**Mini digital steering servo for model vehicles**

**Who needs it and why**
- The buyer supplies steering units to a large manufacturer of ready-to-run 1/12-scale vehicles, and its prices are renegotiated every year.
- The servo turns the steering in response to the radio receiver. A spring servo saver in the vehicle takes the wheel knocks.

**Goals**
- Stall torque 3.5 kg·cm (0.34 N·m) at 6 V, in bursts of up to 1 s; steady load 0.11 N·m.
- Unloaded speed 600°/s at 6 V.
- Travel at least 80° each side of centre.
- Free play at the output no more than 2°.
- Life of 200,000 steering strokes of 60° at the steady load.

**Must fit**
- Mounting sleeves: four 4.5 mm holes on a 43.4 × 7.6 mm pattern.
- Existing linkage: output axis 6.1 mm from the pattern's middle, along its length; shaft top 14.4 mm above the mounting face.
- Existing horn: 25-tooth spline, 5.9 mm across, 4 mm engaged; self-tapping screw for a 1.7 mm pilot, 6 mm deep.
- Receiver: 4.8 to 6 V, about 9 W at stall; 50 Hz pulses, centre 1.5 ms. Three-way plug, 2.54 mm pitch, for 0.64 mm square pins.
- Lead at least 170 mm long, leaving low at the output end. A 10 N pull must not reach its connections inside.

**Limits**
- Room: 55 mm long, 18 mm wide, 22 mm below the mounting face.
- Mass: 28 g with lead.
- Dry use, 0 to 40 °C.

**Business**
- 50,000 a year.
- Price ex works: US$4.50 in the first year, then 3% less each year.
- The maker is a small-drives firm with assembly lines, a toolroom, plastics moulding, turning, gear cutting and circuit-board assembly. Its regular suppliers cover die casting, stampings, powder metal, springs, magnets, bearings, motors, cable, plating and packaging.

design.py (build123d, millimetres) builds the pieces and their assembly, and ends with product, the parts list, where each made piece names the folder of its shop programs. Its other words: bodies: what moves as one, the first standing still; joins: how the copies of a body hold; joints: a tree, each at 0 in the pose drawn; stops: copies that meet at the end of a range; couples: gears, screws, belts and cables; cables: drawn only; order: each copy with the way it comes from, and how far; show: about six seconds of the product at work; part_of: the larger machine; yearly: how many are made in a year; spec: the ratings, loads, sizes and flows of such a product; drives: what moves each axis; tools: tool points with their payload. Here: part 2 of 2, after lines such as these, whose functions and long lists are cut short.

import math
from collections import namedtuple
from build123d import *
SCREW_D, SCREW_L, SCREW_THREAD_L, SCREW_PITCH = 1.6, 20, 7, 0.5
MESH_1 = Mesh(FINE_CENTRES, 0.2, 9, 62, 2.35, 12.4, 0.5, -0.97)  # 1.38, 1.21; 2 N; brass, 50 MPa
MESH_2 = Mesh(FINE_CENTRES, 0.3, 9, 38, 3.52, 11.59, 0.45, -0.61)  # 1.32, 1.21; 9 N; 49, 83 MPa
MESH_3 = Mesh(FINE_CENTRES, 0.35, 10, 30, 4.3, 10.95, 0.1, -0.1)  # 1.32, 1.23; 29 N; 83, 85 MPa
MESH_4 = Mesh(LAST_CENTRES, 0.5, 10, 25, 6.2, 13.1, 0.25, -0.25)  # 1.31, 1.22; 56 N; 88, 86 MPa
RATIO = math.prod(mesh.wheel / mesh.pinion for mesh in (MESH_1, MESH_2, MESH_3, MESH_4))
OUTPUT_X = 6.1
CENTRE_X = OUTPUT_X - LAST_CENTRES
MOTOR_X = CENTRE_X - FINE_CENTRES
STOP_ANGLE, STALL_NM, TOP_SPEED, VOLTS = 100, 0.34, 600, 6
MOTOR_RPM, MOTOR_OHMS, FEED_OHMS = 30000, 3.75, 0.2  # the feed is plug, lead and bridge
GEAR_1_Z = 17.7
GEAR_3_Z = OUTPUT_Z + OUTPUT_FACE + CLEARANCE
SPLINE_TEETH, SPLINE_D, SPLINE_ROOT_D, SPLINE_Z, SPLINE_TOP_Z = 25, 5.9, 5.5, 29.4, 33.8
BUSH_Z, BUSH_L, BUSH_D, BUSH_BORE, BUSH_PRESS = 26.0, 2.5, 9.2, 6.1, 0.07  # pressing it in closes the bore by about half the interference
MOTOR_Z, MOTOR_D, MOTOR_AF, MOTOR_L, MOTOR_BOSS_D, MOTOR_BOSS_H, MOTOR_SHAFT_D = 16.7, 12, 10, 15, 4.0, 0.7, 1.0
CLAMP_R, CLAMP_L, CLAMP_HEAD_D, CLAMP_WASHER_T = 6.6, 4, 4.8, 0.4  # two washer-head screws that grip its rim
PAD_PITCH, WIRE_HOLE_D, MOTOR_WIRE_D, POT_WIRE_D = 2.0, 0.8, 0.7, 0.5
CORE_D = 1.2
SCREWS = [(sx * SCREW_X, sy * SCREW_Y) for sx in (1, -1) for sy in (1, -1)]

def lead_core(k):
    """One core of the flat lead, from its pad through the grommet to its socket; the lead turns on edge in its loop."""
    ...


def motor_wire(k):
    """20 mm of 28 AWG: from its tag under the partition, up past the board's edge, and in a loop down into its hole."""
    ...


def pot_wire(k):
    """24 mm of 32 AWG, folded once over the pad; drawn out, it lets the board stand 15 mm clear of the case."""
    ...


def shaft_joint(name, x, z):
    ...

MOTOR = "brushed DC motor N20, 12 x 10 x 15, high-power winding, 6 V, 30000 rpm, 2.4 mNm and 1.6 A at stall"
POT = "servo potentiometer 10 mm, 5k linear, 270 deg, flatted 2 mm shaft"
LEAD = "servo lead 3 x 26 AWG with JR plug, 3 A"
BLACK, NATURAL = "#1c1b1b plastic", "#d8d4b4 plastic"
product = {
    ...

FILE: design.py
    "pieces": {
        "Middle case": {"folder": "middle_case", "material": "PA6-GF30", "finish": BLACK},
        "Top cover": {"folder": "top_cover", "material": "PA6-GF30", "finish": BLACK},
        "Bottom cover": {"folder": "bottom_cover", "material": "PA6-GF30", "finish": BLACK},
        "Label": {"folder": "label", "material": "PET", "finish": "#26262b plastic"},
        "Output gear": {"folder": "output_gear", "material": "acetal (POM)", "finish": NATURAL},
        "Third gear": {"folder": "third_gear", "material": "acetal (POM)", "finish": NATURAL},
        "Second gear": {"folder": "second_gear", "material": "acetal (POM)", "finish": NATURAL},
        "First gear": {"folder": "first_gear", "material": "acetal (POM)", "finish": NATURAL},
        "Motor pinion": {"folder": "motor_pinion", "material": "brass C360", "finish": "brass"},
        "Output bush": {"folder": "output_bush", "material": "sintered bronze", "finish": "bronze"},
        "Board": {"folder": "board", "material": "FR4", "finish": "green plastic"},
        "Insulating pad": {"folder": "insulating_pad", "material": "foam", "finish": "dark grey foam"},
        "Grommet": {"folder": "grommet", "material": "TPE", "finish": "black rubber"},
        "Case screw": {"bought": "thread-forming screw for plastics 1.6 x 20, pan head, cross recess", "material": "steel", "finish": "blackened steel", "grams": 0.35,
                       "threads": [{"male": True, "d": SCREW_D, "pitch": -SCREW_PITCH, "from": [0, 0, SCREW_THREAD_L - SCREW_L], "to": [0, 0, -SCREW_L]}]},
        "Potentiometer screw": {"bought": "thread-forming screw for plastics 1.6 x 4, washer head, cross recess", "material": "steel", "finish": "zinc steel", "grams": 0.15,
                                "threads": [{"male": True, "d": SCREW_D, "pitch": -SCREW_PITCH, "from": [0, 0, 0], "to": [0, 0, -CLAMP_L]}]},
        "Centre pin": {"bought": "hardened ground pin 1.2 x 14", "material": "bearing steel 100Cr6", "finish": "steel", "grams": 0.12},
        "Bridge pin": {"bought": "hardened ground pin 1.2 x 8.5", "material": "bearing steel 100Cr6", "finish": "steel", "grams": 0.08},
        "Motor can": {"bought": MOTOR, "material": "steel", "finish": "zinc steel", "grams": 5.4},
        "Motor rotor": {"bought": MOTOR, "material": "steel", "finish": "steel", "grams": 0.1},  # only its shaft; the armature counts with the can
        "Potentiometer body": {"bought": POT, "material": "PBT-GF30", "finish": "black plastic", "grams": 0.9},
        "Potentiometer shaft": {"bought": POT, "material": "brass", "finish": "brass", "grams": 0.3},
        "Plug housing": {"bought": LEAD, "material": "PA6", "finish": BLACK, "grams": 0.3},
        "Plug contact": {"bought": LEAD, "material": "phosphor bronze", "finish": "gold", "grams": 0.08},
    },
    "bodies": {"frame": ["Middle case-1"], "output": ["Output gear-1", "Potentiometer shaft-1"], "third gear": ["Third gear-1"],
               "second gear": ["Second gear-1"], "first gear": ["First gear-1"], "rotor": ["Motor rotor-1", "Motor pinion-1"]},
    # The pinion's 0.015 of interference holds about ten times the motor's torque
    "joins": [["Output bush-1", "Top cover-1", "press"], ["Centre pin-1", "Middle case-1", "press"], ["Bridge pin-1", "Middle case-1", "press"],
              ["Motor pinion-1", "Motor rotor-1", "press"], ["Motor can-1", "Middle case-1", "glue"],
              ["Insulating pad-1", "Board-1", "glue"], ["Insulating pad-2", "Bottom cover-1", "glue"], ["Label-1", "Top cover-1", "glue"]],
    "joints": [{**shaft_joint("output", OUTPUT_X, BUSH_Z), "range": [-STOP_ANGLE, STOP_ANGLE]},
               shaft_joint("third gear", CENTRE_X, GEAR_3_Z), shaft_joint("second gear", MOTOR_X, GEAR_3_Z),
               shaft_joint("first gear", CENTRE_X, GEAR_1_Z), shaft_joint("rotor", MOTOR_X, MOTOR_Z)],
    "stops": [{"joint": "output", "at": side * STOP_ANGLE, "between": ["Output gear-1", "Top cover-1"]} for side in (1, -1)],
    "couples": [{"follows": "third gear", "drive": "output", "ratio": -MESH_4.wheel / MESH_4.pinion, "between": ["Third gear-1", "Output gear-1"]},
                {"follows": "second gear", "drive": "third gear", "ratio": -MESH_3.wheel / MESH_3.pinion, "between": ["Second gear-1", "Third gear-1"]},
                {"follows": "first gear", "drive": "second gear", "ratio": -MESH_2.wheel / MESH_2.pinion, "between": ["First gear-1", "Second gear-1"]},
                {"follows": "rotor", "drive": "first gear", "ratio": -MESH_1.wheel / MESH_1.pinion, "between": ["Motor pinion-1", "First gear-1"]}],
    # Behind its feed the motor gives 2.28 mN m; x 218 x 69% (greased acetal, friction 0.11) that is the stall torque, and a third of it is borne steadily.
    # The controller ramps at TOP_SPEED, three quarters of what the motor can: 60 degrees take 0.11 s from rest, and the brake stops it within 9.
    "drives": [{"joint": "output", "by": ["Motor can-1", "Motor rotor-1"], "rated": round(STALL_NM / 3, 2), "peak": STALL_NM,
                "speed": min(TOP_SPEED, round(6 * MOTOR_RPM / RATIO)), "brake": False}],
    "tools": [{"on": "Output gear-1", "at": [OUTPUT_X, 0, SPLINE_TOP_Z], "payload_kg": 3.5}],  # held at stall on a 10 mm horn, which is no piece of the servo
    # +6V: from the receiver, 4.8 to 6 V, 1.5 A at stall, by the red and brown cores (26 AWG, 3 A plug) to J1; it feeds the bridge and the regulator U2.
    # +3V3: from U2, 5 mA; it feeds the controller U1 and the potentiometer.
    # Motor: half bridges Q1, Q2 and Q3, Q4 (10 A MOSFETs, gates through Q5 and Q6), by two 28 AWG wires from M1. U1 works each by a line of its own;
    # no state of the two shorts the supply, and both low shorts the winding, which brakes, and carries its current in the pauses of the PWM.
    # Potentiometer: three wires from RV1, its wiper to U1's converter. Command: pulses at 50 Hz, centre 1.5 ms, by the orange core through R1 to U1.
    # There is no holding brake or stop button. U1 is programmed by TP1, which lies open with the bottom cover off, to store each servo's centre and ends;
    # to keep within 90 degrees each way, 10 short of the stops; to brake before it reverses, and when pulses fail; and to cut the drive to a third after 2 s of stall.
    "cables": [*[{"d": CORE_D, "finish": f"{colour} plastic", "through": lead_core(k)} for k, colour in enumerate(("#4a2a20", "#c8231e", "#d9821e"))],
               *[{"d": MOTOR_WIRE_D, "finish": f"{colour} plastic", "through": motor_wire(k)} for k, colour in enumerate(("red", "black"))],
               *[{"d": POT_WIRE_D, "finish": f"{colour} plastic", "through": pot_wire(k)} for k, colour in enumerate(("black", "yellow", "red"))]],
    # The gear side is finished upright and closed by the top cover, which the crush ribs keep on
    "order": [{"put": ["Middle case-1"]},
              {"put": ["First gear-1"], "from": [0, -1, 0], "travel": 16},
              {"put": ["Centre pin-1", "Bridge pin-1"], "from": [0, 0, 1], "travel": 16},
              {"put": ["Second gear-1"], "from": [0, 0, 1], "travel": 14},
              {"put": ["Output gear-1"], "from": [0, 0, 1], "travel": 12},
              {"put": ["Third gear-1"], "from": [0, 0, 1], "travel": 16},
              {"group": "cover", "steps": [{"put": ["Top cover-1"]}, {"put": ["Output bush-1"], "from": [0, 0, -1], "travel": 14}]},
              {"put": ["@cover"], "from": [0, 0, 1], "travel": 20},
              {"put": ["Label-1"], "from": [0, 0, 1], "travel": 8},
              # The servo is turned over, once, and rests on its ears. Motor and potentiometer come with their wires on;
              # these and the lead are soldered to the board outside the case, and fold in with it.
              {"group": "motor", "steps": [{"put": ["Motor can-1", "Motor rotor-1"]}, {"put": ["Motor pinion-1"], "from": [0, 0, 1], "travel": 5}]},
              {"put": ["@motor"], "from": [0, 0, -1], "travel": 20},
              {"put": ["Potentiometer body-1", "Potentiometer shaft-1"], "from": [0, 0, -1], "travel": 26},
              {"put": ["Potentiometer screw-1", "Potentiometer screw-2"], "from": [0, 0, -1], "travel": 16},
              {"group": "electronics", "steps": [{"put": ["Board-1"]}, {"put": ["Insulating pad-1"], "from": [0, 0, 1], "travel": 5}]},
              {"put": ["@electronics"], "from": [0, 0, -1], "travel": 8},
              {"put": ["Grommet-1"], "from": [0, 0, -1], "travel": 8},
              {"put": ["Plug housing-1", "Plug contact-1", "Plug contact-2", "Plug contact-3"], "from": [0, 0, 1], "travel": 8},
              {"group": "floor", "steps": [{"put": ["Bottom cover-1"]}, {"put": ["Insulating pad-2"], "from": [0, 0, 1], "travel": 5}]},
              {"put": ["@floor"], "from": [0, 0, -1], "travel": 8},
              {"put": [f"Case screw-{k + 1}" for k in range(len(SCREWS))], "from": [0, 0, -1], "travel": 24}],
    "show": [{"move": {"output": 90}, "seconds": 1.2}, {"move": {"output": -90}, "seconds": 2}, {"move": {"output": 45}, "seconds": 1.3},
             {"move": {"output": -45}, "seconds": 0.9}, {"move": {"output": 0}, "seconds": 0.6}],
    "spec": {"grams": 22.5,
             "volts": VOLTS, "watts": round(VOLTS ** 2 / (MOTOR_OHMS + FEED_OHMS)),
             "loads": [{"joint": "output", "newton_metres": STALL_NM},
                       {"on": "Output gear-1", "newtons": 34, "way": [0, 1, 0], "at": [OUTPUT_X, 0, SPLINE_TOP_Z]}]},  # the link's force on a 10 mm horn
}
